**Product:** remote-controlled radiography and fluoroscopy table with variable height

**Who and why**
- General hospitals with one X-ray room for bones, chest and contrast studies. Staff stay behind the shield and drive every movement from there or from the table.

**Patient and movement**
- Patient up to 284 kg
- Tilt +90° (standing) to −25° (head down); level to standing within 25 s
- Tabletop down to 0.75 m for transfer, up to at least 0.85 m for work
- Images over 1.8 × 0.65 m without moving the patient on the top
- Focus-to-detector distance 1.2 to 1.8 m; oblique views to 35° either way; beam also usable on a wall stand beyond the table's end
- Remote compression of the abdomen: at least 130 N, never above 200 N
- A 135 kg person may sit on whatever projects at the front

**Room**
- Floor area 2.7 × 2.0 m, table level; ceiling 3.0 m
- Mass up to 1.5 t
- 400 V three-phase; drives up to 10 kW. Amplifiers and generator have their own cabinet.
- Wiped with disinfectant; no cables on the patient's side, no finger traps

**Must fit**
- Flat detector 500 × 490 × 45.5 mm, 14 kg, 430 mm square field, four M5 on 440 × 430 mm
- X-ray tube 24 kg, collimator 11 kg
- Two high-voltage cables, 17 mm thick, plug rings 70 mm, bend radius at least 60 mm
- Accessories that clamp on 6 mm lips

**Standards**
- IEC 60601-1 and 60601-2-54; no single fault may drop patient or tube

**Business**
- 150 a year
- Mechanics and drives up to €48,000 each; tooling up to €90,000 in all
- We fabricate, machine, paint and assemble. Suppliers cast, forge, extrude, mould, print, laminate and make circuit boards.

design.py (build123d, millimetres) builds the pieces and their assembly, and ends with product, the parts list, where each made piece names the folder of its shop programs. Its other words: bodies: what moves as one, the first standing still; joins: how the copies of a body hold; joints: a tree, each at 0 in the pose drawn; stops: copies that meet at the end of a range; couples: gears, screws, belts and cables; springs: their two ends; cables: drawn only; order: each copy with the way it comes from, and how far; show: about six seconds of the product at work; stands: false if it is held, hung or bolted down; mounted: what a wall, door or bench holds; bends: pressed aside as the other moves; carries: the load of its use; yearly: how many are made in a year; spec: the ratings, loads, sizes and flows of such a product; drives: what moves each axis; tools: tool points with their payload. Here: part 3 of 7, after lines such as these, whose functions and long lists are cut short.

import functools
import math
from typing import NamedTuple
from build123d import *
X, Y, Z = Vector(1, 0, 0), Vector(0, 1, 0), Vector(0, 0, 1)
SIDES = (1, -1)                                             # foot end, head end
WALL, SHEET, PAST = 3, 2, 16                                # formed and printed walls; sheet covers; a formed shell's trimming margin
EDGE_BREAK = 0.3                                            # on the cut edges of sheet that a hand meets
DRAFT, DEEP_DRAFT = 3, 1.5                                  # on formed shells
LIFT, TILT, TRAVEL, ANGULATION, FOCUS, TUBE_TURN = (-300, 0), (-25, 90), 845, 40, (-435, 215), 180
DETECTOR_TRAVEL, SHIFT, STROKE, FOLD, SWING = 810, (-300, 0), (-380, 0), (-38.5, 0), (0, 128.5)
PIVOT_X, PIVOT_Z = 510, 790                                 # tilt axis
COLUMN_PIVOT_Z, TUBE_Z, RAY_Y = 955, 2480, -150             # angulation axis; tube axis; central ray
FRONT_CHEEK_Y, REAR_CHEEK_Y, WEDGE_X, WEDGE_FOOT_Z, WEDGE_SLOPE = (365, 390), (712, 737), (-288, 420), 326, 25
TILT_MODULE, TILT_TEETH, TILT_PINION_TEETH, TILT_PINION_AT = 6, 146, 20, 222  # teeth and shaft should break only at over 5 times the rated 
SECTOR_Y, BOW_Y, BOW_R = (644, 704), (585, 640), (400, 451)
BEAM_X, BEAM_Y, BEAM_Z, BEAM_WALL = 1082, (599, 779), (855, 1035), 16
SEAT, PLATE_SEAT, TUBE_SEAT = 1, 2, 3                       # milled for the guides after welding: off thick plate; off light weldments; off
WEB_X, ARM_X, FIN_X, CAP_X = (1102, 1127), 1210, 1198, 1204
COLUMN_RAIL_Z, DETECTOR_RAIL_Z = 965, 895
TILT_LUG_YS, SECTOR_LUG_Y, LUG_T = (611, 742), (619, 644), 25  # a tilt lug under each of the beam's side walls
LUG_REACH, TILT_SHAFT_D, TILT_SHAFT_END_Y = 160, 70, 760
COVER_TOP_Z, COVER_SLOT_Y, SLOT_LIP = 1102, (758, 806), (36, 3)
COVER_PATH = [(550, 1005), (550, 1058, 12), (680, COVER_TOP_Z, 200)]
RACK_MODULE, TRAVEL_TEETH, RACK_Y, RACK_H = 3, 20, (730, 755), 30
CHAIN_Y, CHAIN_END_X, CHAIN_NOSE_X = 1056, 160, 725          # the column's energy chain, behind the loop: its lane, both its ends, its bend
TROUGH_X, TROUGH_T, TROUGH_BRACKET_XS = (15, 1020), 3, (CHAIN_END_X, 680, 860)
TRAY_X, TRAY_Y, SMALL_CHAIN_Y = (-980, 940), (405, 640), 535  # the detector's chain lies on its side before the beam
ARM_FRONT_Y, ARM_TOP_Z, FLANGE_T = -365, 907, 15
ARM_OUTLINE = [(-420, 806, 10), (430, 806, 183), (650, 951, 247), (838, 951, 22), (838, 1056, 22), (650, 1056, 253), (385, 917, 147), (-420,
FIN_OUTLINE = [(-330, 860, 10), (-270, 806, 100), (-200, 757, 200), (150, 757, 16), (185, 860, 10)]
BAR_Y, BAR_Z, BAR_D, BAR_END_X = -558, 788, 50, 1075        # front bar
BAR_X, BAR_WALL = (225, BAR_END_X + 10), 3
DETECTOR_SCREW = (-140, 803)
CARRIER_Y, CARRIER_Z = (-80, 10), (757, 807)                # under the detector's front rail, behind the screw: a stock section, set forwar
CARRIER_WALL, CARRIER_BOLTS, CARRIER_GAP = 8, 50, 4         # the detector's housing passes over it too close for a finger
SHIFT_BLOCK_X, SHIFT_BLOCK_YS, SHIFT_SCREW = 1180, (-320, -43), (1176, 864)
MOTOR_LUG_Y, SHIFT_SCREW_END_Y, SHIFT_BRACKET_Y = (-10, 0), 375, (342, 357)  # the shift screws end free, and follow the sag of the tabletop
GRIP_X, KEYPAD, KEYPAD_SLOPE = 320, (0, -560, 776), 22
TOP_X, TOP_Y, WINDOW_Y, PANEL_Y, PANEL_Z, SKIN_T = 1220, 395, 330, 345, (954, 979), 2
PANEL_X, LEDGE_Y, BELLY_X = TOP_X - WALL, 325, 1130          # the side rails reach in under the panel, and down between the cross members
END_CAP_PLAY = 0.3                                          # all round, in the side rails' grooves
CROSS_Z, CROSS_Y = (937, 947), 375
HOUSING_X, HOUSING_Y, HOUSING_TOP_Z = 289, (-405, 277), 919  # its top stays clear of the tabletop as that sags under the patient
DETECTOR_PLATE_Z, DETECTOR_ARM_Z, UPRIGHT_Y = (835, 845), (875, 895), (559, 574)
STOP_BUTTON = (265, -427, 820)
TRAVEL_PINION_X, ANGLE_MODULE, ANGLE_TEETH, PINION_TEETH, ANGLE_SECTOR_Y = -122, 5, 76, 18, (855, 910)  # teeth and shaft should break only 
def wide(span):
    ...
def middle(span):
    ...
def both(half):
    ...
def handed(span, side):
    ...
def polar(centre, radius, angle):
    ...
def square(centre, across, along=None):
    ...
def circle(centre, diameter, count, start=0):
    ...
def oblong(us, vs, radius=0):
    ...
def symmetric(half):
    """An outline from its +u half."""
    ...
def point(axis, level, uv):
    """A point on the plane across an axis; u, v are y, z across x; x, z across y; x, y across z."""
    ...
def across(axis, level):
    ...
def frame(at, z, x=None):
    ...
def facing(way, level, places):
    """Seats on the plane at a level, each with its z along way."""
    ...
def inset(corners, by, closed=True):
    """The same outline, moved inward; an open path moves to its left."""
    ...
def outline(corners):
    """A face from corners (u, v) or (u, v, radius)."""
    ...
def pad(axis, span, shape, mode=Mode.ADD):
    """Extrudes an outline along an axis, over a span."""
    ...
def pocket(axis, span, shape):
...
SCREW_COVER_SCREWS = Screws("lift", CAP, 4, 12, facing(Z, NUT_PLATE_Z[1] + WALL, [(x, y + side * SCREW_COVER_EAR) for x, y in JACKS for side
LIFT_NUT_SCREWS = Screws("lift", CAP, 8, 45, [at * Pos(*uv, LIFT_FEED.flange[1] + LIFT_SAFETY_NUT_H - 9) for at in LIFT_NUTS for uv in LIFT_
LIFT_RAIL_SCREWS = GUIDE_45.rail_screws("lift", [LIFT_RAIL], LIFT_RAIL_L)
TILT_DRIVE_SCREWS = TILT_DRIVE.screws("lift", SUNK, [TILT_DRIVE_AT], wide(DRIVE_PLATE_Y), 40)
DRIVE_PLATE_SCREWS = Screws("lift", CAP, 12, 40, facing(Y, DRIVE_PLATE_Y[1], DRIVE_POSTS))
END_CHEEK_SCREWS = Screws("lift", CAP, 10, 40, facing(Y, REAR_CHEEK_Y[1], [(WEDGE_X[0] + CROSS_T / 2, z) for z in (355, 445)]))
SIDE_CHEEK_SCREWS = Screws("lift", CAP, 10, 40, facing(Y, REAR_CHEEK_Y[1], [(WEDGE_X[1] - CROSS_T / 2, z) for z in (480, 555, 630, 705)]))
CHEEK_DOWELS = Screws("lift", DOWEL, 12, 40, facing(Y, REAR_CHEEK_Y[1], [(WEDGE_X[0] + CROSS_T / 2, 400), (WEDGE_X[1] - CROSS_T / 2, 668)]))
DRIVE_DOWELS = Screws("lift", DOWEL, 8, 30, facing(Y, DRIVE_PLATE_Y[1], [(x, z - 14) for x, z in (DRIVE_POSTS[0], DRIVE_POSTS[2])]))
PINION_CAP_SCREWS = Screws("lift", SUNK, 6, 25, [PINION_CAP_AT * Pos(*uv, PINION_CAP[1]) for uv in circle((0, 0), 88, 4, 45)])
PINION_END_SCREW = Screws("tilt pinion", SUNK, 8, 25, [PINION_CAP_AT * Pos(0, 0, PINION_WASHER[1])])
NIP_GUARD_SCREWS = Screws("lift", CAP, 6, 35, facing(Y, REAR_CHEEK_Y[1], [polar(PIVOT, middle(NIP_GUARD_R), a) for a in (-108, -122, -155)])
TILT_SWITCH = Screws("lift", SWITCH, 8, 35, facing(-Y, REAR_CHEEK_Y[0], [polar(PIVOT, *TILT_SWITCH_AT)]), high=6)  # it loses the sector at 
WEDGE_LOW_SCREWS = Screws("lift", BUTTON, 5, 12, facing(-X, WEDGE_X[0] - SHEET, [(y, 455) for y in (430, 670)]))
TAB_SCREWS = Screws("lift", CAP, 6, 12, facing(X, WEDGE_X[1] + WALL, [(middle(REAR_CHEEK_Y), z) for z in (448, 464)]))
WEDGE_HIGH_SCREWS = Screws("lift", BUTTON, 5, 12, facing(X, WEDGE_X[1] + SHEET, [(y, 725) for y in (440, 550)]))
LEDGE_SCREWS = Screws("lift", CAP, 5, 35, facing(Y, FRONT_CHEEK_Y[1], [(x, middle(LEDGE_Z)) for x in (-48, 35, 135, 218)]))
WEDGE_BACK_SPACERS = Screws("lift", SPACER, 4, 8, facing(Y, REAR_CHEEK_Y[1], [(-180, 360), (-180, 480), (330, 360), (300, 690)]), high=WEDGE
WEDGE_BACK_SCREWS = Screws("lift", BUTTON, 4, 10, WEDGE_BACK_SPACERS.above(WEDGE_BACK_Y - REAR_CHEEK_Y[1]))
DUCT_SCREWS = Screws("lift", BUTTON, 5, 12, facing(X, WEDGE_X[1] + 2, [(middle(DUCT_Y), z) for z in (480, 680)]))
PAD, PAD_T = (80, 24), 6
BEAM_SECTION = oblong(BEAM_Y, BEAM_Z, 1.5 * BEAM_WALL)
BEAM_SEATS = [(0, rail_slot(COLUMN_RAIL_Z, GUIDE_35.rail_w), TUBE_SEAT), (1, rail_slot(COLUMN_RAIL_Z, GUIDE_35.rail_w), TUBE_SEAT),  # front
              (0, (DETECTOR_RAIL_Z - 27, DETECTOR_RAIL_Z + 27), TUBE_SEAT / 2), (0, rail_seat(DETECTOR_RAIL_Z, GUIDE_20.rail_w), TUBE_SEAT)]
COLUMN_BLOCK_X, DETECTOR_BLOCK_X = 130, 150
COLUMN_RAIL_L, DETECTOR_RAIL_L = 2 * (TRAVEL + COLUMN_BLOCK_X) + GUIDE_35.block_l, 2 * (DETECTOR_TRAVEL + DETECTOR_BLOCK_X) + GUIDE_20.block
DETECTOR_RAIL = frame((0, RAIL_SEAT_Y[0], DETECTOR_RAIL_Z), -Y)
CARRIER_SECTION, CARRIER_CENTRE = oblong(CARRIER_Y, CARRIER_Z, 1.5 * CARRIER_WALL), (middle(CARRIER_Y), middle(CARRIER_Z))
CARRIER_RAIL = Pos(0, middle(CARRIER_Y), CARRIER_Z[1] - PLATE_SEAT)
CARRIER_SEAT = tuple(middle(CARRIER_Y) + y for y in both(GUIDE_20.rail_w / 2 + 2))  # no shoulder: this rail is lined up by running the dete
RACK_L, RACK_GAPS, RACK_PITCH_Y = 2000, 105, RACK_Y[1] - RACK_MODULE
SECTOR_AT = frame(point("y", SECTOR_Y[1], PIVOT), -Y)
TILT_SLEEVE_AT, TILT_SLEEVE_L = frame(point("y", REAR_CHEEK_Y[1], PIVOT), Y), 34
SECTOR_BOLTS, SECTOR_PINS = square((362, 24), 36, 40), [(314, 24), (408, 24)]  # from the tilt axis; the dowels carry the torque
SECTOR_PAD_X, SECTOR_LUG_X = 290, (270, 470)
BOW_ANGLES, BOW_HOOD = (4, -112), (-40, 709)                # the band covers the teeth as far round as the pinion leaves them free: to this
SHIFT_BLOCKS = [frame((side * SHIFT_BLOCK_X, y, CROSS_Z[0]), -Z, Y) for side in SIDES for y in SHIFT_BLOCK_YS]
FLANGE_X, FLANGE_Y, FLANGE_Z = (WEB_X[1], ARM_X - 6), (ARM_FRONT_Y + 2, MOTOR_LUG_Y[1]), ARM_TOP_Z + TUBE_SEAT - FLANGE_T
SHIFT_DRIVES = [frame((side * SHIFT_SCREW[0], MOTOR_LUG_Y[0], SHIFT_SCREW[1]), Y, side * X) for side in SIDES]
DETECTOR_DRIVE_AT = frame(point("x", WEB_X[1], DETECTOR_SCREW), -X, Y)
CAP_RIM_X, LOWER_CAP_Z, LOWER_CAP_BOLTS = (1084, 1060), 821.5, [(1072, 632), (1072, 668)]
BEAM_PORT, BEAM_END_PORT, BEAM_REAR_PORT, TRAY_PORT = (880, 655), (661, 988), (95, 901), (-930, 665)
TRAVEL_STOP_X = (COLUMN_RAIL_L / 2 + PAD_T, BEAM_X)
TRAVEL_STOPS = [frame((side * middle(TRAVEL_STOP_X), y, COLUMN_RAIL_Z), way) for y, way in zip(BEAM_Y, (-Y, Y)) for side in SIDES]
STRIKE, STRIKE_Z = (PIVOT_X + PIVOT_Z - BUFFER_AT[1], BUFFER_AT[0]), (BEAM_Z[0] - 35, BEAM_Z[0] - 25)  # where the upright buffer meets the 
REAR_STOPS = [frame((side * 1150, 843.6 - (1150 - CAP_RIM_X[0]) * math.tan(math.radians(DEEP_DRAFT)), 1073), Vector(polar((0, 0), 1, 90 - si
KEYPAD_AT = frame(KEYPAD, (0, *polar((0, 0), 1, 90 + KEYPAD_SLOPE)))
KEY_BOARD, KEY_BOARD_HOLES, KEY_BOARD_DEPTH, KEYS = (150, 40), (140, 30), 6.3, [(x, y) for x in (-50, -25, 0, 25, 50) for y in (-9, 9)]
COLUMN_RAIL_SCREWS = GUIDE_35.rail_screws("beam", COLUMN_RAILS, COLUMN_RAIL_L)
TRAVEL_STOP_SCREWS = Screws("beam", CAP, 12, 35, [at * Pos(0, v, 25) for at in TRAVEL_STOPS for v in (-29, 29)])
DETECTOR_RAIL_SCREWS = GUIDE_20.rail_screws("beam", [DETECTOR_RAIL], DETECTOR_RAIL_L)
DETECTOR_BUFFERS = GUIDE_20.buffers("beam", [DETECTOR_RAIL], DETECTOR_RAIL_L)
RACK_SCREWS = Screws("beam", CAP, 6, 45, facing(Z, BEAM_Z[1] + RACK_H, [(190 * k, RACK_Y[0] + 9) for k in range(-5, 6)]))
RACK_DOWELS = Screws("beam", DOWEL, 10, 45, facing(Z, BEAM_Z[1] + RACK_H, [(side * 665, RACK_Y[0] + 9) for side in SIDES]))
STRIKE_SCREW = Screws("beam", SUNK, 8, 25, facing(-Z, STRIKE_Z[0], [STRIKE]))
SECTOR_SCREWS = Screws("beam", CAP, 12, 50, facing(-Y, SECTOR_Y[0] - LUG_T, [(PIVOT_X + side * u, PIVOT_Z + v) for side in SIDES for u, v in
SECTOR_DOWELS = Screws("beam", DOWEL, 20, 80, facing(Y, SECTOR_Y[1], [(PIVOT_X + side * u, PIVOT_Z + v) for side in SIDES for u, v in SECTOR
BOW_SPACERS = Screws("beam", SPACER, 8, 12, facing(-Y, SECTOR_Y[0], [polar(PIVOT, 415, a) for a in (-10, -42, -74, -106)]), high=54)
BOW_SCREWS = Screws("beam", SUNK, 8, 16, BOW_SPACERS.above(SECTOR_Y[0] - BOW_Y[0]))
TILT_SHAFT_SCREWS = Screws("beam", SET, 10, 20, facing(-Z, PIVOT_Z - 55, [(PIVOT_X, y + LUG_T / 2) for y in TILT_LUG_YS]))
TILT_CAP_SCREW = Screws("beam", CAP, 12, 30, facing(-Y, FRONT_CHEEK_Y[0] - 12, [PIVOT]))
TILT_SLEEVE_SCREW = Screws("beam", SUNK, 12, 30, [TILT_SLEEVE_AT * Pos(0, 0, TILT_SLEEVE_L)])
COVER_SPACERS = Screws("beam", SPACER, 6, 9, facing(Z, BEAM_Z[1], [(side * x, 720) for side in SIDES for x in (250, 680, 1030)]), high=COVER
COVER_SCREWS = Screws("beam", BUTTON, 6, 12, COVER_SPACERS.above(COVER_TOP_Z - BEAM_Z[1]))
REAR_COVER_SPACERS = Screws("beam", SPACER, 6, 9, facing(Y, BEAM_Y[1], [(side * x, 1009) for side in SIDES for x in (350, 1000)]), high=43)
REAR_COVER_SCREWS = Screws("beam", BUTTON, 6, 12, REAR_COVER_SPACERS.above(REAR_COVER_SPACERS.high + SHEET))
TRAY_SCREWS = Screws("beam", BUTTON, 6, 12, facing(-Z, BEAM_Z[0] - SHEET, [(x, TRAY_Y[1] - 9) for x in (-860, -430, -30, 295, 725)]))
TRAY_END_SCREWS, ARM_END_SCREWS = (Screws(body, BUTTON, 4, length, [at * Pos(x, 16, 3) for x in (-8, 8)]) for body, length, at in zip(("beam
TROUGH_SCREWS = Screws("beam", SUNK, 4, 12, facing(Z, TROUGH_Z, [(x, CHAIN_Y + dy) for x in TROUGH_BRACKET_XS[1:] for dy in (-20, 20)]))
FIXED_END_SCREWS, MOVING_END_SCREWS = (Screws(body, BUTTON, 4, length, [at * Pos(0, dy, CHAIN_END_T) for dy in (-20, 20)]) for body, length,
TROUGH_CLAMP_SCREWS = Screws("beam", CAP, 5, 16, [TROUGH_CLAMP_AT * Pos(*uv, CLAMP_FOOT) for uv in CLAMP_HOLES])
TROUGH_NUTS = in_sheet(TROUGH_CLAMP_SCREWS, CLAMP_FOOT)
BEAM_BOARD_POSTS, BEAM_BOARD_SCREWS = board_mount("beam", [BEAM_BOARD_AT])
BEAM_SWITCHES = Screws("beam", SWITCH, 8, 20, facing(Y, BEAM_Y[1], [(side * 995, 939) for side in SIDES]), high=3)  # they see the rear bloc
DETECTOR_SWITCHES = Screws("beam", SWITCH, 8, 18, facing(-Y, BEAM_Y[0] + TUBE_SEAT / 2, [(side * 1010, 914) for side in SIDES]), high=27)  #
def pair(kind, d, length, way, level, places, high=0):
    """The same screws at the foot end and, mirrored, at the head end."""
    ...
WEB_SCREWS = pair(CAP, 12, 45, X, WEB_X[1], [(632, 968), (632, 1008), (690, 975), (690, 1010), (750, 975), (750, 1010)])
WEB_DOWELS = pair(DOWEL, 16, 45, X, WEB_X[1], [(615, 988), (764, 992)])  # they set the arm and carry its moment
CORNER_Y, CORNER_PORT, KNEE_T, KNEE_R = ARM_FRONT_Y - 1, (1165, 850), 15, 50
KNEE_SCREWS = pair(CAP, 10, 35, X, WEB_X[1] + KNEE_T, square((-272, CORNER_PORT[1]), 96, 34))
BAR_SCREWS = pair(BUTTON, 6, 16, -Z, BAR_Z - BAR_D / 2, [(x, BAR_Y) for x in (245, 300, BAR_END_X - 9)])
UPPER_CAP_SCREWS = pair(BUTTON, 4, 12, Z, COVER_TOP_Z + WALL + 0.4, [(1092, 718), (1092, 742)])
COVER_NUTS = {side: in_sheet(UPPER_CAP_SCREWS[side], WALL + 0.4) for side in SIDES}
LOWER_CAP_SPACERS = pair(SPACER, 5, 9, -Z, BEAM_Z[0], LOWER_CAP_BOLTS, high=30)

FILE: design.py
LOWER_CAP_SCREWS = pair(BUTTON, 5, 12, -Z, LOWER_CAP_Z, LOWER_CAP_BOLTS)
CARRIER_SCREWS = pair(SUNK, 10, 40, X, WEB_X[1], circle(CARRIER_CENTRE, CARRIER_BOLTS, 2))
CARRIER_DOWELS = pair(DOWEL, 10, 45, X, WEB_X[1], [CARRIER_CENTRE])
CARRIER_RAIL_SCREWS = GUIDE_20.rail_screws("beam", [CARRIER_RAIL], DETECTOR_RAIL_L)
SHIFT_BLOCK_SCREWS = GUIDE_20.block_screws("beam", SHIFT_BLOCKS, ARM_TOP_Z - FLANGE_Z, 18)
SHIFT_DRIVE_SCREWS = SCREW_DRIVE.screws("beam", CAP, SHIFT_DRIVES, wide(MOTOR_LUG_Y), 18)
DETECTOR_DRIVE_SCREWS = DETECTOR_DRIVE.screws("beam", SUNK, [DETECTOR_DRIVE_AT], wide(WEB_X), 35)
ARM_SHELL_SCREWS = pair(BUTTON, 5, 16, -Z, ARM_OUTLINE[1][1] + 0.2, [(middle(WEB_X), y) for y in (-340, 230, 350)])
GRIP_STRAP_SCREWS = Screws("beam", TAPPING, 4.2, 13, facing(-Y, -601, [(x, 742) for x in (-36, -14, 14, 36)]))
KEY_PANEL_SCREWS = Screws("beam", TAPPING, 2.9, 9.5, [KEYPAD_AT * Pos(*uv, 2) for uv in square((0, 0), 172, 44)])
KEY_BOARD_SCREWS = Screws("beam", TAPPING, 2.9, 9.5, [KEYPAD_AT * Pos(*uv, -KEY_BOARD_DEPTH) for uv in square((0, 0), *KEY_BOARD_HOLES)])


BEAM_FIXTURE = [(side * x, middle((COLUMN_RAIL_Z, DETECTOR_RAIL_Z))) for side in SIDES for x in (400, 1000)]  # holes that hold it while the rail seats are milled


def make_beam():
    """A hollow section 180 x 180 x 16. It is straightened to 1 mm after welding, and its seats are milled then."""
    with BuildPart() as part:
        pad("x", both(BEAM_X), BEAM_SECTION)
        pocket("x", both(BEAM_X), inset(BEAM_SECTION, BEAM_WALL))
        for face, zs, deep in BEAM_SEATS:
            block(both(BEAM_X), (BEAM_Y[face], BEAM_Y[face] + SIDES[face] * deep), zs, Mode.SUBTRACT)
        bore("y", BEAM_Y, CLEARANCE[6], *BEAM_FIXTURE)
        bore("z", (BEAM_Z[1] - 20, BEAM_Z[1]), PORT, BEAM_PORT)
        bore("y", (BEAM_Y[1] - 20, BEAM_Y[1]), PORT, BEAM_REAR_PORT)
        bore("z", (BEAM_Z[0], BEAM_Z[0] + 20), SMALL_PORT, TRAY_PORT)
        tapped(COLUMN_RAIL_SCREWS, TRAVEL_STOP_SCREWS, DETECTOR_RAIL_SCREWS, DETECTOR_BUFFERS, RACK_SCREWS, COVER_SPACERS, REAR_COVER_SPACERS, TRAY_SCREWS, BEAM_SWITCHES,
               DETECTOR_SWITCHES, *LOWER_CAP_SPACERS.values(), through=True)
        tapped(BEAM_BOARD_POSTS)
        dowelled(RACK_DOWELS)
    return part.part


def make_travel_stop():
    """One at each end of both rails takes the column's weight and its drive's push"""
    with BuildPart() as part:
        pad("z", (0, 25), oblong(both(wide(TRAVEL_STOP_X) / 2), both(PAD[0] / 2 + 2), 2))
        clearance(TRAVEL_STOP_SCREWS, at=TRAVEL_STOPS[0])
    return part.part


def make_buffer_strike():
    """Its plate meets the upright buffer just past upright"""
    (x, y), zs = STRIKE, (STRIKE_Z[1], BEAM_Z[0])
    with BuildPart() as part:
        pad("z", zs, [(990, 610, 8), (x - 25, y - 26, 20), (x + 25, y - 26, 20), (x + 25, y + 26, 20), (WEB_X[0], 690, 8), (990, 690, 8)])
        bore("z", zs, 14, *LOWER_CAP_BOLTS)
        tapped(STRIKE_SCREW, through=True)
    return part.part


def make_strike_plate():
    with BuildPart() as part:
        boss("z", STRIKE_Z, 38, STRIKE)
        clearance(STRIKE_SCREW)
    return part.part


def make_beam_end_plate():
    with BuildPart() as part:
        pad("x", (0, WEB_X[0] - BEAM_X), oblong(BEAM_Y, BEAM_Z, 15))
        bore("x", (0, 30), 30, BEAM_END_PORT)
        tapped(WEB_SCREWS[1], at=Pos(BEAM_X, 0, 0), through=True)
        dowelled(WEB_DOWELS[1], at=Pos(BEAM_X, 0, 0))
    return part.part


def make_tilt_lug():
    """Its long, tapered ends spread the load along the beam's side wall."""
    rise = BEAM_Z[0] - PIVOT_Z
    with BuildPart() as part:
        pad("y", (0, LUG_T), symmetric([(38, -55, 45), (100, rise - 30, 30), (LUG_REACH, rise - 12), (LUG_REACH, rise)]))
        fit_bore("y", (0, LUG_T), TILT_SHAFT_D)
        bore("z", (-55, -30), TILT_SHAFT_SCREWS.d, (0, LUG_T / 2))
    return part.part


def make_sector_lug():
    rise = BEAM_Z[0] - PIVOT_Z
    with BuildPart() as part:
        pad("y", (0, LUG_T), [(SECTOR_LUG_X[0], rise), (SECTOR_LUG_X[0], rise - 12), (SECTOR_PAD_X, -16, 12), (434, -16, 12), (440, 38, 10), (SECTOR_LUG_X[1], rise - 12), (SECTOR_LUG_X[1], rise)])
        bore("y", (0, LUG_T), CLEARANCE[SECTOR_SCREWS.d], *SECTOR_BOLTS)
        bore("y", (0, LUG_T), SECTOR_DOWELS.reamer(), *SECTOR_PINS)
    return part.part


def make_tilt_shaft():
    """Its rear end runs on through the bearing into the sleeve."""
    y0 = FRONT_CHEEK_Y[0]
    with BuildPart() as part:
        shaft([(NJ1012[0], NJ1012[2]), (TILT_SHAFT_D - 0.04, REAR_CHEEK_Y[0] - y0), (58, REAR_CHEEK_Y[1] - NJ1010[2] - y0), (NJ1010[0], TILT_SHAFT_END_Y - y0)], 0.5)
        tapped(TILT_CAP_SCREW, TILT_SLEEVE_SCREW, at=TILT_BEARINGS[0])
    return part.part


def make_tilt_sleeve():
    """Joins the shaft to the rear lug, and clamps the rear bearing's inner ring"""
    with BuildPart() as part:
        shaft([(58, 4), (TILT_SHAFT_D - 0.04, TILT_SLEEVE_L)], lead=0.5)
        bore("z", (0, TILT_SHAFT_END_Y + 1 - REAR_CHEEK_Y[1]), NJ1010[0] + 0.02)
        clearance(TILT_SLEEVE_SCREW, at=TILT_SLEEVE_AT)
    return part.part


def make_tilt_cap():
    with BuildPart() as part:
        shaft([(70, 2), (92, 12)], 0, CLEARANCE[12], 0.5)
    return part.part


def make_tilt_sector(teeth=True):
    """Its teeth are hardened; its ends stay tough, and are reamed with the lugs."""
    foot, span = BEAM_Z[0] - PIVOT_Z - 3, (0, wide(SECTOR_Y))
    with BuildPart() as part:
        extrude(toothed(TILT_MODULE, TILT_TEETH, teeth), wide(SECTOR_Y), dir=Z)
        block(both(500), (foot, 500), span, Mode.SUBTRACT)
        bore("z", span, 2 * BOW_R[0])
        for side in SIDES:
            pad("z", span, [(side * SECTOR_PAD_X, foot), (side * SECTOR_PAD_X, -16, 12), (side * 364, -16, 20), (side * 400, -54), (side * 410, -54), (side * 410, foot)])
        dowelled(SECTOR_DOWELS, at=SECTOR_AT)
        tapped(SECTOR_SCREWS, BOW_SPACERS, at=SECTOR_AT)
        bore("z", (0, 6), 11, *[polar((0, 0), TILT_SWITCH_AT[0], TILT_SWITCH_AT[1] + end) for end in TILT])  # dimples for the limit switch
    return part.part


def make_bow_cheek(brushed=True):
    with BuildPart() as part:
        pad("y", (BOW_Y[0], SECTOR_Y[0] - BOW_SPACERS.high), crescent(PIVOT, (BOW_R[0] + 2, BOW_R[1]), BOW_ANGLES))
        clearance(BOW_SCREWS)
        if brushed:
            break_rim(part)
    return part.part


BAND_CORNER = polar(PIVOT, BOW_R[1] / math.cos(math.radians(wide(BOW_ANGLES) / 2)), middle(BOW_ANGLES))
BOW_PATH = [polar(polar(PIVOT, BOW_R[1], BOW_ANGLES[1]), 1, BOW_ANGLES[1] - 90), (*BAND_CORNER, BOW_R[1]), polar(polar(PIVOT, BOW_R[1], BOW_ANGLES[0]), 1, BOW_ANGLES[0] + 90)]


def make_bow_band(brushed=True):
    with BuildPart() as part:
        folded("y", (SECTOR_Y[0] - BOW_SPACERS.high, BOW_HOOD[1]), BOW_PATH, WALL)
        pocket("y", (BOW_Y[1], BOW_HOOD[1]), crescent(PIVOT, (BOW_R[0], BOW_R[1] + 20), (BOW_HOOD[0], BOW_ANGLES[1] - 5)))
        if brushed:
            break_edges(part)
    return part.part

def make_rack():
    step = math.pi * RACK_MODULE
    flank = [(sign * (step / 4 + 0.05 + h * RACK_MODULE * math.tan(math.radians(20))), RACK_PITCH_Y + h * RACK_MODULE) for sign, h in ((1, 1), (1, -1.25), (-1, -1.25), (-1, 1))]
    with BuildPart() as part:
        pad("z", (0, RACK_H), [(-RACK_L / 2, RACK_Y[0]), (RACK_L / 2, RACK_Y[0]), (RACK_L / 2, RACK_Y[1]), *[(k * step + u, v) for k in range(RACK_GAPS, -RACK_GAPS - 1, -1) for u, v in flank], (-RACK_L / 2, RACK_Y[1])])
        clearance(RACK_SCREWS, at=Pos(0, 0, BEAM_Z[1]))
        dowelled(RACK_DOWELS, at=Pos(0, 0, BEAM_Z[1]))
    return part.part


BEAM_COVER_PATH = [(COVER_SLOT_Y[0], COVER_TOP_Z), *COVER_PATH[::-1]]


def make_right_beam_cover():
    """Each half lifts off when the column stands at the other end; the seam lies behind the column's foot"""
    with BuildPart() as part:
        folded("x", (0.5, WEB_X[0] - 2), BEAM_COVER_PATH)
        clearance(COVER_SCREWS)
        tapped(COVER_NUTS[1])
    return part.part


def make_left_beam_cover():
    return opposite(make_right_beam_cover())


REAR_COVER_Y = BEAM_Y[1] + REAR_COVER_SPACERS.high + SHEET
REAR_COVER_PATH = [(REAR_COVER_Y, 1002), (REAR_COVER_Y, COVER_TOP_Z, 5), (COVER_SLOT_Y[1], COVER_TOP_Z)]


def make_beam_rear_cover(brushed=True):
    with BuildPart() as part:
        folded("x", both(WEB_X[0] - 2), REAR_COVER_PATH)
        clearance(REAR_COVER_SCREWS)
        if brushed:
            break_edges(part)
    return part.part


def make_slot_liner():
    with BuildPart() as part:
        block(both(COLUMN_RAIL_L / 2 - 1), (BEAM_Y[0] - 2, BEAM_Y[0]), (COLUMN_RAIL_Z + 20, 1011))
    return part.part


SLOT_LIPS = [Pos(0, middle(COVER_SLOT_Y), COVER_TOP_Z + SLOT_LIP[1] / 2) * Rot(0, 0, turn) for turn in (180, 0)]  # in front, behind


def make_slot_lip():
    x, part_by = -TRAVEL_PINION_X, TRAVEL_DRIVE.output[0][0] / 2
    with BuildPart() as part:
        pad("z", both(SLOT_LIP[1] / 2), symmetric([(x - 60, 0, 60), (x - 12, part_by, 30), (x + 12, part_by, 30), (x + 60, 0, 60), (CAP_RIM_X[0] - 1, 0), (CAP_RIM_X[0] - 1, SLOT_LIP[0])]))
    return part.part


TRAY_PATH = [(TRAY_Y[0], BEAM_Z[0] + 12), (TRAY_Y[0], BEAM_Z[0] - SHEET, 4), (TRAY_Y[1], BEAM_Z[0] - SHEET)]


def make_chain_tray(brushed=True):
    with BuildPart() as part:
        folded("x", TRAY_X, TRAY_PATH)
        pocket("z", (800, 900), oblong((PIVOT_X - LUG_REACH - 15, PIVOT_X + LUG_REACH + 15), (BEAM_Y[0] - 4, 700), 6))  # round the lugs
        for side in SIDES:
            pocket("z", (800, 900), oblong([PIVOT_X + u for u in handed((SECTOR_LUG_X[0] - 12, SECTOR_LUG_X[1] + 12), side)], (SECTOR_LUG_Y[0] - 10, 700), 6))
        pocket("z", (800, 900), oblong((TRAY_PORT[0] - 25, TRAY_PORT[0] + 25), (SMALL_CHAIN_Y + 30, 700), 6))  # the cables come up here
        clearance(TRAY_SCREWS)
        tapped(TRAY_END_SCREWS, through=True)
        if brushed:
            break_edges(part)
    return part.part


TROUGH_PATH = [(CHAIN_Y + u, BEAM_Z[0] + v, *r) for u, v, *r in ((-53, 40), (-53, 0, 2 * TROUGH_T), (53, 0, 2 * TROUGH_T), (53, 40))]


def make_chain_trough(brushed=True):
    with BuildPart() as part:
        folded("x", TROUGH_X, TROUGH_PATH, TROUGH_T)
        block((0, CHAIN_END_X - 35), (900, CHAIN_Y - 46), (800, 900), Mode.SUBTRACT)  # the beam's own cables turn off here
        clearance(TROUGH_SCREWS, FIXED_END_SCREWS)
        tapped(TROUGH_NUTS)
        if brushed:
            break_edges(part)
    return part.part


def make_trough_bracket():
    with BuildPart() as part:
        pad("x", both(5), [(BEAM_Y[1], 920), (BEAM_Y[1], 835), (800, 820), (CHAIN_Y + 47, 832), (CHAIN_Y + 47, BEAM_Z[0]), (850, BEAM_Z[0], 20), (795, 920)])
        tapped(FIXED_END_SCREWS, at=Pos(CHAIN_END_X, 0, 0))
    return part.part


UPPER_CAP_OUTLINE = [(COVER_PATH[0][0], 980, 12), (*COVER_PATH[1][:2], 12), COVER_PATH[2], (840, COVER_TOP_Z, 12), (840, 980, 12)]
LOWER_CAP_OUTLINE = [(440, 990, 16), (440, LOWER_CAP_Z, 16), (720, LOWER_CAP_Z, 220), (850, 868, 25), (850, 990, 16)]
ARM_SEAM = inset(ARM_OUTLINE, -1.5)
UPPER_SEAM = [(865, ARM_SEAM[4][1]), ARM_SEAM[5], ARM_SEAM[6][:2]]  # it runs out through the cap's back


def upper_cap_form(wall):
    """Laps over the end of the beam's covers."""
    return dish("x", CAP_RIM_X[0], CAP_X, inset(UPPER_CAP_OUTLINE, -WALL - 0.5), DEEP_DRAFT, 7, wall)


def lower_cap_form(wall):
    return dish("x", CAP_RIM_X[1], CAP_X, LOWER_CAP_OUTLINE, DEEP_DRAFT, 9, wall)


@functools.cache
def make_right_upper_cap():
    with BuildPart() as part:
        formed(upper_cap_form)
        block((CAP_RIM_X[0], ARM_X), (500, 900), (1006, 1200), Mode.INTERSECT)
        pocket("x", (CAP_X - 12, ARM_X), [*UPPER_SEAM, (UPPER_SEAM[-1][0], 800), (UPPER_SEAM[0][0], 800)])
        clearance(UPPER_CAP_SCREWS[1])
        holes(REAR_STOPS[:1], 22.3, 6)                      # for a 22 mm stop button
    return part.part


def make_left_upper_cap():
    return opposite(make_right_upper_cap())


@functools.cache
def lower_cap():
    with BuildPart() as part:
        formed(lower_cap_form)
        block((CAP_RIM_X[1], ARM_X), (470, 900), (800, 948), Mode.INTERSECT)
        pocket("x", (CAP_X - 12, ARM_X), ARM_SEAM)
        clearance(LOWER_CAP_SCREWS[1])
    return part.part


def make_right_lower_cap():
    with BuildPart() as part:
        add(lower_cap())
        bore("z", (LOWER_CAP_Z, LOWER_CAP_Z + 10), 44, STRIKE)  # round the strike plate
    return part.part


def make_left_lower_cap():
    return opposite(lower_cap())


def arm_web(side, brushed):
    xs = handed(WEB_X, side)
    with BuildPart() as part:
        pad("x", xs, inset(ARM_OUTLINE, 3.9))
        pad("x", xs, inset(FIN_OUTLINE, 3.9))
        pocket("x", xs, [(-500, 700), (ARM_FRONT_Y + 1, 700), (ARM_FRONT_Y + 1, ARM_TOP_Z), (385, ARM_TOP_Z), (385, 1000), (-500, 1000)])
        bore("x", xs, 30, BEAM_END_PORT)
        bore("x", xs, 36 if side > 0 else housing(B6901), DETECTOR_SCREW)
        clearance(WEB_SCREWS[side], CARRIER_SCREWS[side], DETECTOR_DRIVE_SCREWS)
        dowelled(WEB_DOWELS[side], CARRIER_DOWELS[side])
        tapped(KNEE_SCREWS[side], through=True)
        tapped(ARM_SHELL_SCREWS[side])
        if brushed:
            break_rim(part)
    return part.part


def make_right_arm_web(brushed=True):
    return arm_web(1, brushed)


def make_left_arm_web(brushed=True):
    return arm_web(-1, brushed)


def make_arm_flange():
    """Its top is milled after welding, from the web's dowel holes, so that the blocks of both arms lie level."""
    with BuildPart() as part:
        block(FLANGE_X, FLANGE_Y, (FLANGE_Z, ARM_TOP_Z))
        clearance(SHIFT_BLOCK_SCREWS)
    return part.part


def make_motor_lug():
    """The shift screw stands out of its gearbox with its far end free, so it follows the top's rear edge as that gives, and carries none of the patient."""
    web, thickness = WEB_X[1] - SHIFT_SCREW[0], wide(MOTOR_LUG_Y)
    with BuildPart() as part:
        pad("y", both(thickness / 2), oblong((web, 26), (-26, FLANGE_Z - SHIFT_SCREW[1])))
        pocket("y", both(thickness), oblong((web - 10, web + 16), (-16, 16), 6))  # cable way
        bore("y", both(thickness), 24)
        bore("y", both(thickness), CLEARANCE[SCREW_DRIVE.thread], *square((0, 0), SCREW_DRIVE.bolts))
    return part.part


def arm_form(wall):
    return dish("x", WEB_X[0] + 1, ARM_X, ARM_OUTLINE, DEEP_DRAFT, 6, wall).fuse(dish("x", WEB_X[0] + 1, FIN_X, FIN_OUTLINE, DEEP_DRAFT, 6, wall))


ARM_NOTCH = [(-450, ARM_TOP_Z - 1), (CROSS_Y + 8, ARM_TOP_Z - 1, 11), (CROSS_Y + 8, 960), (-450, 960)]  # under the tabletop's cross member


@functools.cache
def make_right_arm_shell():
    with BuildPart() as part:
        formed(arm_form)
        block((WEB_X[0] + 1, ARM_X + 5), (ARM_FRONT_Y, 900), (700, 1100), Mode.INTERSECT)
        pocket("x", (WEB_X[0], ARM_X + 5), ARM_NOTCH)
        clearance(ARM_SHELL_SCREWS[1])
    return part.part


def make_left_arm_shell():
    return opposite(make_right_arm_shell())


CORNER_WALL = 4
KNEE_PATH = [(BAR_END_X - 25, BAR_Y - KNEE_T / 2), (WEB_X[1] + KNEE_T, BAR_Y - KNEE_T / 2, KNEE_R), (WEB_X[1] + KNEE_T, -208)]
KNEE_ROOT_Z, KNEE_TIP_Z = (CORNER_PORT[1] - 34, CORNER_PORT[1] + 34), (BAR_Z - 20.5, BAR_Z + 20.5)  # the tip fits the bar's bore
KNEE_X, KNEE_SLOT = WEB_X[1] + KNEE_T / 2, KNEE_T + 0.4
CORNER_SLOTS = [([(BAR_END_X - 15, BAR_Y), (KNEE_X, BAR_Y, KNEE_R - KNEE_T / 2), (KNEE_X, -485)], BAR_Z), ([(KNEE_X, -500), (KNEE_X, CORNER_Y + 15)], KNEE_ROOT_Z[0] + 6)]  # middle line, up to z
CORNER_NOTCH = (KNEE_X - KNEE_SLOT / 2, KNEE_X + KNEE_SLOT / 2), (KNEE_ROOT_Z[0] - 16, KNEE_ROOT_Z[1] + 5)
KNEE_PROFILE = [(-600, KNEE_TIP_Z[0]), (-506, KNEE_TIP_Z[0], 20), (-440, KNEE_ROOT_Z[0], 30), (-200, KNEE_ROOT_Z[0]), (-200, KNEE_ROOT_Z[1]), (-410, KNEE_ROOT_Z[1], 30), (-506, KNEE_TIP_Z[1], 20), (-600, KNEE_TIP_Z[1])]


def corner_sections():
    """From the arm's section, round and down to the front bar: plane, width, height, radius."""
    start = Vector(middle((WEB_X[0] + 1, ARM_X)), CORNER_Y, 860)
    reach = (start.X - BAR_END_X, start.Y - BAR_Y)
    for k, sizes in enumerate(((106, 104, 8), (100, 96, 13), (88, 82, 18), (74, 68, 22), (64, 60, 25), (58, 58, 27))):
        a = math.radians(18 * k)
        centre = Vector(BAR_END_X + reach[0] * math.cos(a), start.Y - reach[1] * math.sin(a), start.Z + (BAR_Z - start.Z) * math.sin(min(1.2 * a, math.pi / 2)) ** 2)
        yield Plane(centre, x_dir=Z, z_dir=(-reach[0] * math.sin(a), -reach[1] * math.cos(a), 0)), *sizes


def corner_form(wall):
    rings = []
    for (plane, width, high, radius), *slopes in zip(corner_sections(), (0, 8, 22, 20, 0, 0), (0, 19, 30, 29, 12, 0)):  # of its belly and its back, in degrees
        belly, back = (high / 2 - wall / math.cos(math.radians(slope)) for slope in slopes)
        rings.append(plane * outline(oblong((-belly, back), both(width / 2 - wall), radius - wall)).outer_wire())
    return Solid.make_loft(rings)


@functools.cache
def make_right_corner():
    """A hollow elbow of even wall, put over the knee; it carries nothing."""
    with BuildPart() as part:
        add(corner_form(0))
        between_ends = Solid.make_box(200, 300, 300, Plane((BAR_END_X + CORNER_WALL, CORNER_Y - CORNER_WALL - 300, 700)))
        add(corner_form(CORNER_WALL) & between_ends, mode=Mode.SUBTRACT)
        bore("x", (BAR_END_X - 1, BAR_X[1] + 1), BAR_D + 0.2, (BAR_Y, BAR_Z))
        for path, top in CORNER_SLOTS:                      # slotted beneath
            pocket("z", (700, top), [*inset(path, KNEE_SLOT / 2, False), *inset(path, -KNEE_SLOT / 2, False)[::-1]])
        pocket("y", (CORNER_Y - CORNER_WALL - 1, CORNER_Y), oblong(*CORNER_NOTCH, 5))
        bore("y", (CORNER_Y - CORNER_WALL - 1, CORNER_Y), SMALL_PORT, CORNER_PORT)
    return part.part


@functools.cache
def make_right_knee():
    """Carries the front bar, and a person on it, from the arm's web"""
    with BuildPart() as part:
        folded("z", (KNEE_TIP_Z[0], KNEE_ROOT_Z[1]), KNEE_PATH, KNEE_T)
        pad("x", (1000, ARM_X), KNEE_PROFILE, Mode.INTERSECT)
        clearance(KNEE_SCREWS[1])
        tapped(BAR_SCREWS[1])
    return part.part


def make_left_knee():
    return opposite(make_right_knee())


def make_left_corner():
    return opposite(make_right_corner())


BRIDGE_Y, TONGUE_Z, TONGUE_X = (BAR_Y - 12.5, BAR_Y + 12.5), (BAR_Z - 18, BAR_Z + 18), 345
BRIDGE_TOP, BRIDGE_BOTTOM = [(70, 749, 40), (100, 758, 40), (200, TONGUE_Z[1], 40)], [(60, 725, 40), (95, 730, 40), (140, 748, 40), (200, TONGUE_Z[0], 40)]


def make_front_bar():
    with BuildPart() as part:
        boss("x", BAR_X, BAR_D)
        bore("x", BAR_X, BAR_D - 2 * BAR_WALL)
        clearance(BAR_SCREWS[1], at=Pos(0, BAR_Y, BAR_Z))
    return part.part


def make_bar_bridge():
    """Cut from hardened plate, it carries a person of 135 kg from tube to tube, under the keys; its tongues fit the tubes' bores"""
    with BuildPart() as part:
        pad("y", BRIDGE_Y, symmetric([*BRIDGE_BOTTOM, (TONGUE_X, TONGUE_Z[0], 3), (TONGUE_X, TONGUE_Z[1], 3), *BRIDGE_TOP[::-1]]))
        tapped(*BAR_SCREWS.values())
    return part.part


GRIP_ROWS = [(0.1, 41, 725, 792, 16), (50, 41, 725, 792, 16), (95, 40, 729, 796, 18), (140, 37, 746, 812, 27), (185, 34, 754, 822, 32), (240, 34, 754, 822, 32), (290, 33, 755, 821, 31),
             (GRIP_X, 29, 759, 817, 27)]                    # x, half depth, bottom, top, corner radius


@functools.cache
def make_right_grip():
    sections = lambda wall: [across("x", x) * outline(oblong((BAR_Y - half + wall, BAR_Y + half - wall), (z0 + wall, z1 - wall), r - wall)) for x, half, z0, z1, r in GRIP_ROWS]
    with BuildPart() as part:
        loft(sections(0))
        room = loft(sections(WALL), mode=Mode.PRIVATE)
        deck = KEYPAD_AT * Pos(0, 0, -11) * Box(200, 160, 90, align=(Align.CENTER, Align.CENTER, Align.MIN), mode=Mode.PRIVATE)
        lands = [Pos(x, BAR_Y, BAR_Z) * Box(22, 100, 100, mode=Mode.PRIVATE) for x in (BAR_X[0] + 6, GRIP_X - 10)]  # they carry the bar
        bosses = [seat * Cylinder(4.5, 26, mode=Mode.PRIVATE) for seat in KEY_BOARD_SCREWS.seats]
        add(room.cut(deck, *lands, *bosses, Pos(0, -600, 742) * Box(92, 26, 40, mode=Mode.PRIVATE)), mode=Mode.SUBTRACT)
        add(KEYPAD_AT * extrude(outline(oblong(both(96), both(70), 6)), 60, dir=Z, mode=Mode.PRIVATE), mode=Mode.SUBTRACT)  # the keypad's seat
        add(KEYPAD_AT * Pos(0, 0, -KEY_BOARD_DEPTH - BOARD_T) * Box(KEY_BOARD[0] + 4, KEY_BOARD[1] + 3, 10, align=(Align.CENTER, Align.CENTER, Align.MIN), mode=Mode.PRIVATE), mode=Mode.SUBTRACT)
        add(KEYPAD_AT * Pos(0, 0, -20) * Box(KEY_BOARD[0] - 22, KEY_BOARD[1] + 3, 14, align=(Align.CENTER, Align.CENTER, Align.MIN), mode=Mode.PRIVATE), mode=Mode.SUBTRACT)
        block((0, 48), (-620, -598), (700, 754), Mode.SUBTRACT)  # the strap's seat
        bore("x", (BAR_X[0], GRIP_X + 1), BAR_D + 0.3, (BAR_Y, BAR_Z))
        bore("x", (BAR_X[0] - 10, BAR_X[0]), 44, (BAR_Y, BAR_Z))  # cable way
        pocket("y", (BRIDGE_Y[0] - 0.4, BRIDGE_Y[1] + 0.4), inset([(-1, 700), (-1, BRIDGE_TOP[0][1]), *BRIDGE_TOP, (TONGUE_X, TONGUE_Z[1]), (TONGUE_X, 700)], -0.4))  # it is put over the bridge
        tapped(GRIP_STRAP_SCREWS, KEY_PANEL_SCREWS, KEY_BOARD_SCREWS)
    return part.part


def make_left_grip():
    return opposite(make_right_grip())


def make_grip_strap():
    with BuildPart() as part:
        pad("y", (-601, -598), oblong(both(47), (732, 753), 4))
        clearance(GRIP_STRAP_SCREWS)
    return part.part


def make_key_panel():
    with BuildPart() as part:
        pad("z", (0, 2), oblong(both(94), both(30), 6))
        for x, y in KEYS:
            pocket("z", (0, 2), oblong((x - 9, x + 9), (y - 6, y + 6), 2))
        clearance(KEY_PANEL_SCREWS, at=KEYPAD_AT)
    return part.part


def make_key_mat():
    with BuildPart() as part:
        pad("z", (-1, 0), oblong(both(63), both(19), 2))
        for x, y in KEYS:
            pad("z", (0, 4), oblong((x - 8.5, x + 8.5), (y - 5.5, y + 5.5), 2))
    return part.part


def make_key_board():
    with BuildPart() as part:
        pad("z", (0, BOARD_T), oblong(both(KEY_BOARD[0] / 2), both(KEY_BOARD[1] / 2), 2))
        bore("z", (0, BOARD_T), 3.2, *square((0, 0), *KEY_BOARD_HOLES))
    return part.part


def make_rail_carrier():
    """A hot-finished hollow section 90 x 50 x 8. It is straightened to 1 mm after welding, and its seat is milled then."""
    with BuildPart() as part:
        pad("x", both(BEAM_X), CARRIER_SECTION)
        pocket("x", both(BEAM_X), inset(CARRIER_SECTION, CARRIER_WALL))
        block(both(BEAM_X), CARRIER_SEAT, (CARRIER_Z[1] - PLATE_SEAT, CARRIER_Z[1]), Mode.SUBTRACT)
        tapped(CARRIER_RAIL_SCREWS, through=True)
    return part.part


def make_carrier_end_plate():
    with BuildPart() as part:
        pad("x", (0, WEB_X[0] - BEAM_X), CARRIER_SECTION)
        tapped(CARRIER_SCREWS[1], at=Pos(BEAM_X, 0, 0), through=True)
        dowelled(CARRIER_DOWELS[1], at=Pos(BEAM_X, 0, 0))
    return part.part


# Tabletop and detector

SHIFT_RAIL_Y = (SHIFT_BLOCK_YS[0] - GUIDE_20.block_l / 2, SHIFT_BLOCK_YS[1] + GUIDE_20.block_l / 2 + wide(SHIFT))
SHIFT_RAILS = [frame((side * SHIFT_BLOCK_X, middle(SHIFT_RAIL_Y), CROSS_Z[0]), -Z, Y) for side in SIDES]
SHIFT_NUTS = [frame((side * SHIFT_SCREW[0], SHIFT_BRACKET_Y[1], SHIFT_SCREW[1]), Y, Z) for side in SIDES]
DETECTOR_BLOCKS, CARRIER_BLOCKS = ([rail * Pos(side * DETECTOR_BLOCK_X, 0, 0) for side in SIDES] for rail in (DETECTOR_RAIL, CARRIER_RAIL))
NUT_BRACKET_X = (60, 80)
DETECTOR_NUT_AT = frame(point("x", NUT_BRACKET_X[1], DETECTOR_SCREW), X, Y)
PANEL_SIZE, CHAMBER_Z, GRID_Z = (500, 490, 45.5), (893, 901), (901, 907)
GRID_X, GRID_Y, GRID_LIP_X, GRID_PULL = 225, (HOUSING_Y[0], RAY_Y + 246), 200, 510
STOP_BUTTONS = [frame(STOP_BUTTON, -Y), *REAR_STOPS]
STACK = square((0, RAY_Y), 536, 470)
PAN_Z, RISER_Y = 770, (215, 255)
TUNNEL_Y, TUNNEL_TOP_Z, REAR_PAN_Z = (CARRIER_Y[0] - CARRIER_GAP, CARRIER_Y[1] + CARRIER_GAP), DETECTOR_PLATE_Z[0] - 2, CARRIER_Z[1] + CARRIER_GAP  # the rail carrier runs between the two pans
PAN_PATH = [(HOUSING_Y[0], 799), (-290, 799, 6), (-225, PAN_Z, 6), (TUNNEL_Y[0], PAN_Z, 5), (TUNNEL_Y[0], TUNNEL_TOP_Z)]
REAR_PAN_PATH = [(TUNNEL_Y[1], TUNNEL_TOP_Z), (TUNNEL_Y[1], REAR_PAN_Z, 5), (HOUSING_Y[1], REAR_PAN_Z, 5), (HOUSING_Y[1], DETECTOR_ARM_Z[0] - 2)]
STOP_LEAD_PORT = (STOP_BUTTON[0], -250)                     # the stop button's lead crosses the rail above the detector plate, and goes down here
DRAWER_X, DRAWER_FACE_Y, DRAWER_Z, HANDLE_Z = (-HOUSING_X, 232), -472, (799, GRID_Z[0] - 0.5), (GRID_Z[0] + 1, HOUSING_TOP_Z)  # the handle lies flush with the lid, under the sagging tabletop

SHIFT_RAIL_SCREWS = GUIDE_20.rail_screws("tabletop", SHIFT_RAILS, wide(SHIFT_RAIL_Y))
SHIFT_BUFFERS = GUIDE_20.buffers("tabletop", SHIFT_RAILS, wide(SHIFT_RAIL_Y))

SIDE_RAIL_SCREWS = Screws("tabletop", CAP, 6, 25, facing(-Z, CROSS_Z[0], [(side * SHIFT_BLOCK_X + dx, end * 369) for side in SIDES for end in SIDES for dx in (-17, 17)]))
SHIFT_BRACKET_SCREWS = {side: Screws("tabletop", SUNK, 6, 25, facing(Z, CROSS_Z[1], [(side * SHIFT_BLOCK_X + dx, middle(SHIFT_BRACKET_Y)) for dx in (-10, 10)])) for side in SIDES}
SHIFT_NUT_SCREWS = SMALL_FEED.screws("tabletop", SHIFT_NUTS, 18)
DETECTOR_BLOCK_SCREWS = GUIDE_20.block_screws("detector", DETECTOR_BLOCKS, wide(UPRIGHT_Y) - PLATE_SEAT, 20)
RISER_SCREWS = Screws("detector", CAP, 8, 25, facing(-Z, DETECTOR_PLATE_Z[0], [(x, middle(RISER_Y)) for x in (-80, -27, 27, 80)]))
CARRIER_BLOCK_SCREWS = GUIDE_20.block_screws("detector", CARRIER_BLOCKS, wide(DETECTOR_PLATE_Z), 16, SUNK)
NUT_BRACKET_SCREWS = Screws("detector", SUNK, 6, 25, facing(Z, DETECTOR_PLATE_Z[1], [(middle(NUT_BRACKET_X), DETECTOR_SCREW[0] + dy) for dy in (-36, 36)]))
DETECTOR_NUT_SCREWS = DETECTOR_FEED.screws("detector", [DETECTOR_NUT_AT], 25)
PANEL_SCREWS = Screws("detector", CAP, 5, 16, facing(-Z, DETECTOR_PLATE_Z[0], square((0, RAY_Y), 440, 430)))
LOWER_POSTS = Screws("detector", SPACER, 5, 8, facing(Z, DETECTOR_PLATE_Z[1], STACK), high=CHAMBER_Z[0] - DETECTOR_PLATE_Z[1])
HANDLE_SCREWS = Screws("grid", TAPPING, 4.2, 13, facing(Y, GRID_Y[0] + WALL, [(x, 912) for x in (-170, 0, 170)]))
LID_SCREWS = Screws("detector", SUNK, 5, 35, facing(Z, HOUSING_TOP_Z, STACK))  # sunk through the lid into the grid's guides
HOUSING_SCREWS = {side: Screws("detector", BUTTON, 4, 12, facing(side * X, side * HOUSING_X, [(y, middle(DETECTOR_PLATE_Z)) for y in (-345, -20, 240)])) for side in SIDES}
DRAWER_POSTS = Screws("detector", SPACER, 4, 8, facing(-Y, HOUSING_Y[0], [(x, middle(DETECTOR_PLATE_Z)) for x in (-190, 130)]), high=HOUSING_Y[0] - DRAWER_FACE_Y - WALL)
DRAWER_SCREWS = Screws("detector", BUTTON, 4, 10, DRAWER_POSTS.above(HOUSING_Y[0] - DRAWER_FACE_Y))
STOP_FOOT_Z = DETECTOR_PLATE_Z[1] + 5
STOP_CORNER_SCREWS = Screws("detector", CAP, 4, 12, facing(Z, STOP_FOOT_Z, [(x, HOUSING_Y[0] + 4.5) for x in (243, 253)]))


def make_top_skin():
    with BuildPart() as part:
        block(both(PANEL_X), both(PANEL_Y - 0.1), (0, SKIN_T))
    return part.part


def make_top_core():
    """Rigid foam."""
    with BuildPart() as part:
        block(both(PANEL_X), both(PANEL_Y - 0.1), (0, wide(PANEL_Z) - 2 * SKIN_T))
    return part.part


SIDE_RAIL_SECTION = [(LEDGE_Y, CROSS_Z[0]), (372, CROSS_Z[0]), (377, 940), (383, 940), (383, 958), (TOP_Y, 958), (TOP_Y, 964), (383, 964), (383, 974), (TOP_Y, 974), (TOP_Y, 980), (390, 982.5), (340, 982.5),
                     (WINDOW_Y, 980.5), (WINDOW_Y, PANEL_Z[1] + 0.1), (PANEL_Y, PANEL_Z[1] + 0.1), (PANEL_Y, PANEL_Z[0]), (LEDGE_Y, PANEL_Z[0])]  # with two 6 mm accessory lips
CROSS_SECTION = [(-40, CROSS_Z[1]), (-40, 917), (-30, 917), (-30, CROSS_Z[0]), (30, CROSS_Z[0]), (30, 917), (40, 917), (40, CROSS_Z[1])]


def make_side_rail(brushed=True):
    """The pair leaves 650 mm clear for the rays. It sags 14 mm under the rated patient, at just over a quarter of its yield."""
    with BuildPart() as part:
        pad("x", both(TOP_X), SIDE_RAIL_SECTION)
        for side in SIDES:
            pocket("z", CROSS_Z, oblong(handed((BELLY_X, TOP_X + 50), side), (LEDGE_Y - 20, CROSS_Y + 2), 5))  # it sits on the cross member here
        tapped(SIDE_RAIL_SCREWS)
        if brushed:
            chamfer([edge for end in (0, -1) for edge in part.faces().sort_by(Axis.X)[end].edges()], EDGE_BREAK)  # the sawn ends
    return part.part


def make_top_end_cap():
    """Seals the panel's foam core."""
    with BuildPart() as part:
        pad("x", (0, WALL), inset(oblong(both(PANEL_Y), PANEL_Z), END_CAP_PLAY))
    return part.part


def make_cross_member():
    at = Pos(SHIFT_BLOCK_X, 0, 0)
    with BuildPart() as part:
        pad("y", both(CROSS_Y + 1), CROSS_SECTION)
        tapped(SHIFT_RAIL_SCREWS, SHIFT_BUFFERS, at=at, through=True)
        clearance(SIDE_RAIL_SCREWS, SHIFT_BRACKET_SCREWS[1], at=at)
    return part.part


def make_shift_bracket():
    at, u = Pos(SHIFT_BLOCK_X, middle(SHIFT_BRACKET_Y), 0), SHIFT_SCREW[0] - SHIFT_BLOCK_X
    with BuildPart() as part:
        pad("y", both(wide(SHIFT_BRACKET_Y) / 2), [(u - 23, SHIFT_SCREW[1] - 24, 6), (20, SHIFT_SCREW[1] - 24, 6), (20, CROSS_Z[0]), (u - 23, CROSS_Z[0])])
        bore("y", both(10), SMALL_FEED.nut_d + 0.5, (u, SHIFT_SCREW[1]))
        tapped(SHIFT_NUT_SCREWS, at=at, through=True)
        tapped(SHIFT_BRACKET_SCREWS[1], at=at)
    return part.part


def make_detector_plate():
    with BuildPart() as part:
        pad("z", DETECTOR_PLATE_Z, oblong(both(HOUSING_X - SHEET), (HOUSING_Y[0], HOUSING_Y[1] - 4), 3))
        pocket("z", DETECTOR_PLATE_Z, oblong(both(170), (-345, -215), 20))
        pocket("z", DETECTOR_PLATE_Z, oblong(both(170), (0, 170), 20))
        bore("z", DETECTOR_PLATE_Z, SMALL_PORT, STOP_LEAD_PORT)
        clearance(RISER_SCREWS, CARRIER_BLOCK_SCREWS, NUT_BRACKET_SCREWS, PANEL_SCREWS)
        tapped(LOWER_POSTS, STOP_CORNER_SCREWS, through=True)
        tapped(*HOUSING_SCREWS.values(), DRAWER_POSTS)
    return part.part


def make_detector_arm():
    with BuildPart() as part:
        pad("z", DETECTOR_ARM_Z, symmetric([(100, RISER_Y[0] - 8), (100, 400), (112, UPRIGHT_Y[0])]))
        pocket("z", DETECTOR_ARM_Z, oblong(both(45), (290, 385), 30))
        tapped(ARM_END_SCREWS)
    return part.part


def make_detector_upright():
    with BuildPart() as part:
        pad("y", UPRIGHT_Y, oblong(both(DETECTOR_BLOCK_X + 80), (DETECTOR_RAIL_Z - 27, DETECTOR_RAIL_Z + 25), 4))
        block(both(300), (UPRIGHT_Y[1] - PLATE_SEAT, UPRIGHT_Y[1]), (DETECTOR_RAIL_Z - GUIDE_20.block_w / 2, 1000), Mode.SUBTRACT)  # the blocks' seat
        clearance(DETECTOR_BLOCK_SCREWS)
    return part.part


def make_detector_riser():
    with BuildPart() as part:
        block(both(95), RISER_Y, (DETECTOR_PLATE_Z[1], DETECTOR_ARM_Z[0]))
        tapped(RISER_SCREWS, through=True)
    return part.part


def make_detector_nut_bracket():
    with BuildPart() as part:
        pad("x", NUT_BRACKET_X, oblong((DETECTOR_SCREW[0] - 44, DETECTOR_SCREW[0] + 44), (DETECTOR_SCREW[1] - 28, DETECTOR_PLATE_Z[0])))
        bore("x", NUT_BRACKET_X, DETECTOR_FEED.nut_d + 0.5, DETECTOR_SCREW)
        tapped(DETECTOR_NUT_SCREWS, through=True)
        tapped(NUT_BRACKET_SCREWS)
    return part.part


def make_flat_panel():
    with BuildPart() as part:
        pad("z", (0, PANEL_SIZE[2]), oblong(both(PANEL_SIZE[0] / 2), both(PANEL_SIZE[1] / 2), 12))
        pocket("z", (PANEL_SIZE[2] - 0.5, 50), oblong(both(215), both(215)))
        block((100, 160), (PANEL_SIZE[1] / 2, PANEL_SIZE[1] / 2 + 12), (12, 30))  # its plug
        bore("z", (0, 10), 5, *square((0, 0), 440, 430))
    return part.part


def make_ion_chamber():
    high = wide(CHAMBER_Z)
    with BuildPart() as part:
        pad("z", (0, high), oblong(both(278), both(246), 8))
        pocket("z", (high - 1.5, high), oblong(both(216), both(216), 4))
        bore("z", (0, high), CLEARANCE[5], *[(x, y - RAY_Y) for x, y in STACK])
    return part.part


def make_grid():
    """In a frame with a lip for its handle; it slides out to the front over the ion chamber."""
    with BuildPart() as part:
        pad("z", (GRID_Z[0] + 0.05, GRID_Z[1]), oblong(both(GRID_X), GRID_Y, 4))
        pocket("z", (GRID_Z[1] - 1.5, GRID_Z[1]), oblong(both(215), (RAY_Y - 215, RAY_Y + 215), 4))
        block(both(GRID_LIP_X), (GRID_Y[0], GRID_Y[0] + WALL), (GRID_Z[1], HOUSING_TOP_Z - WALL))
        clearance(HANDLE_SCREWS)
    return part.part


GUIDE_LIP = (GRID_X - 9, GRID_Z[1] + 2)
GRID_GUIDE_SECTION = [(GRID_X + 0.3, GRID_Z[0]), (278, GRID_Z[0]), (278, HOUSING_TOP_Z - SHEET), (GUIDE_LIP[0], HOUSING_TOP_Z - SHEET), GUIDE_LIP, (GRID_X + 0.3, GUIDE_LIP[1])]
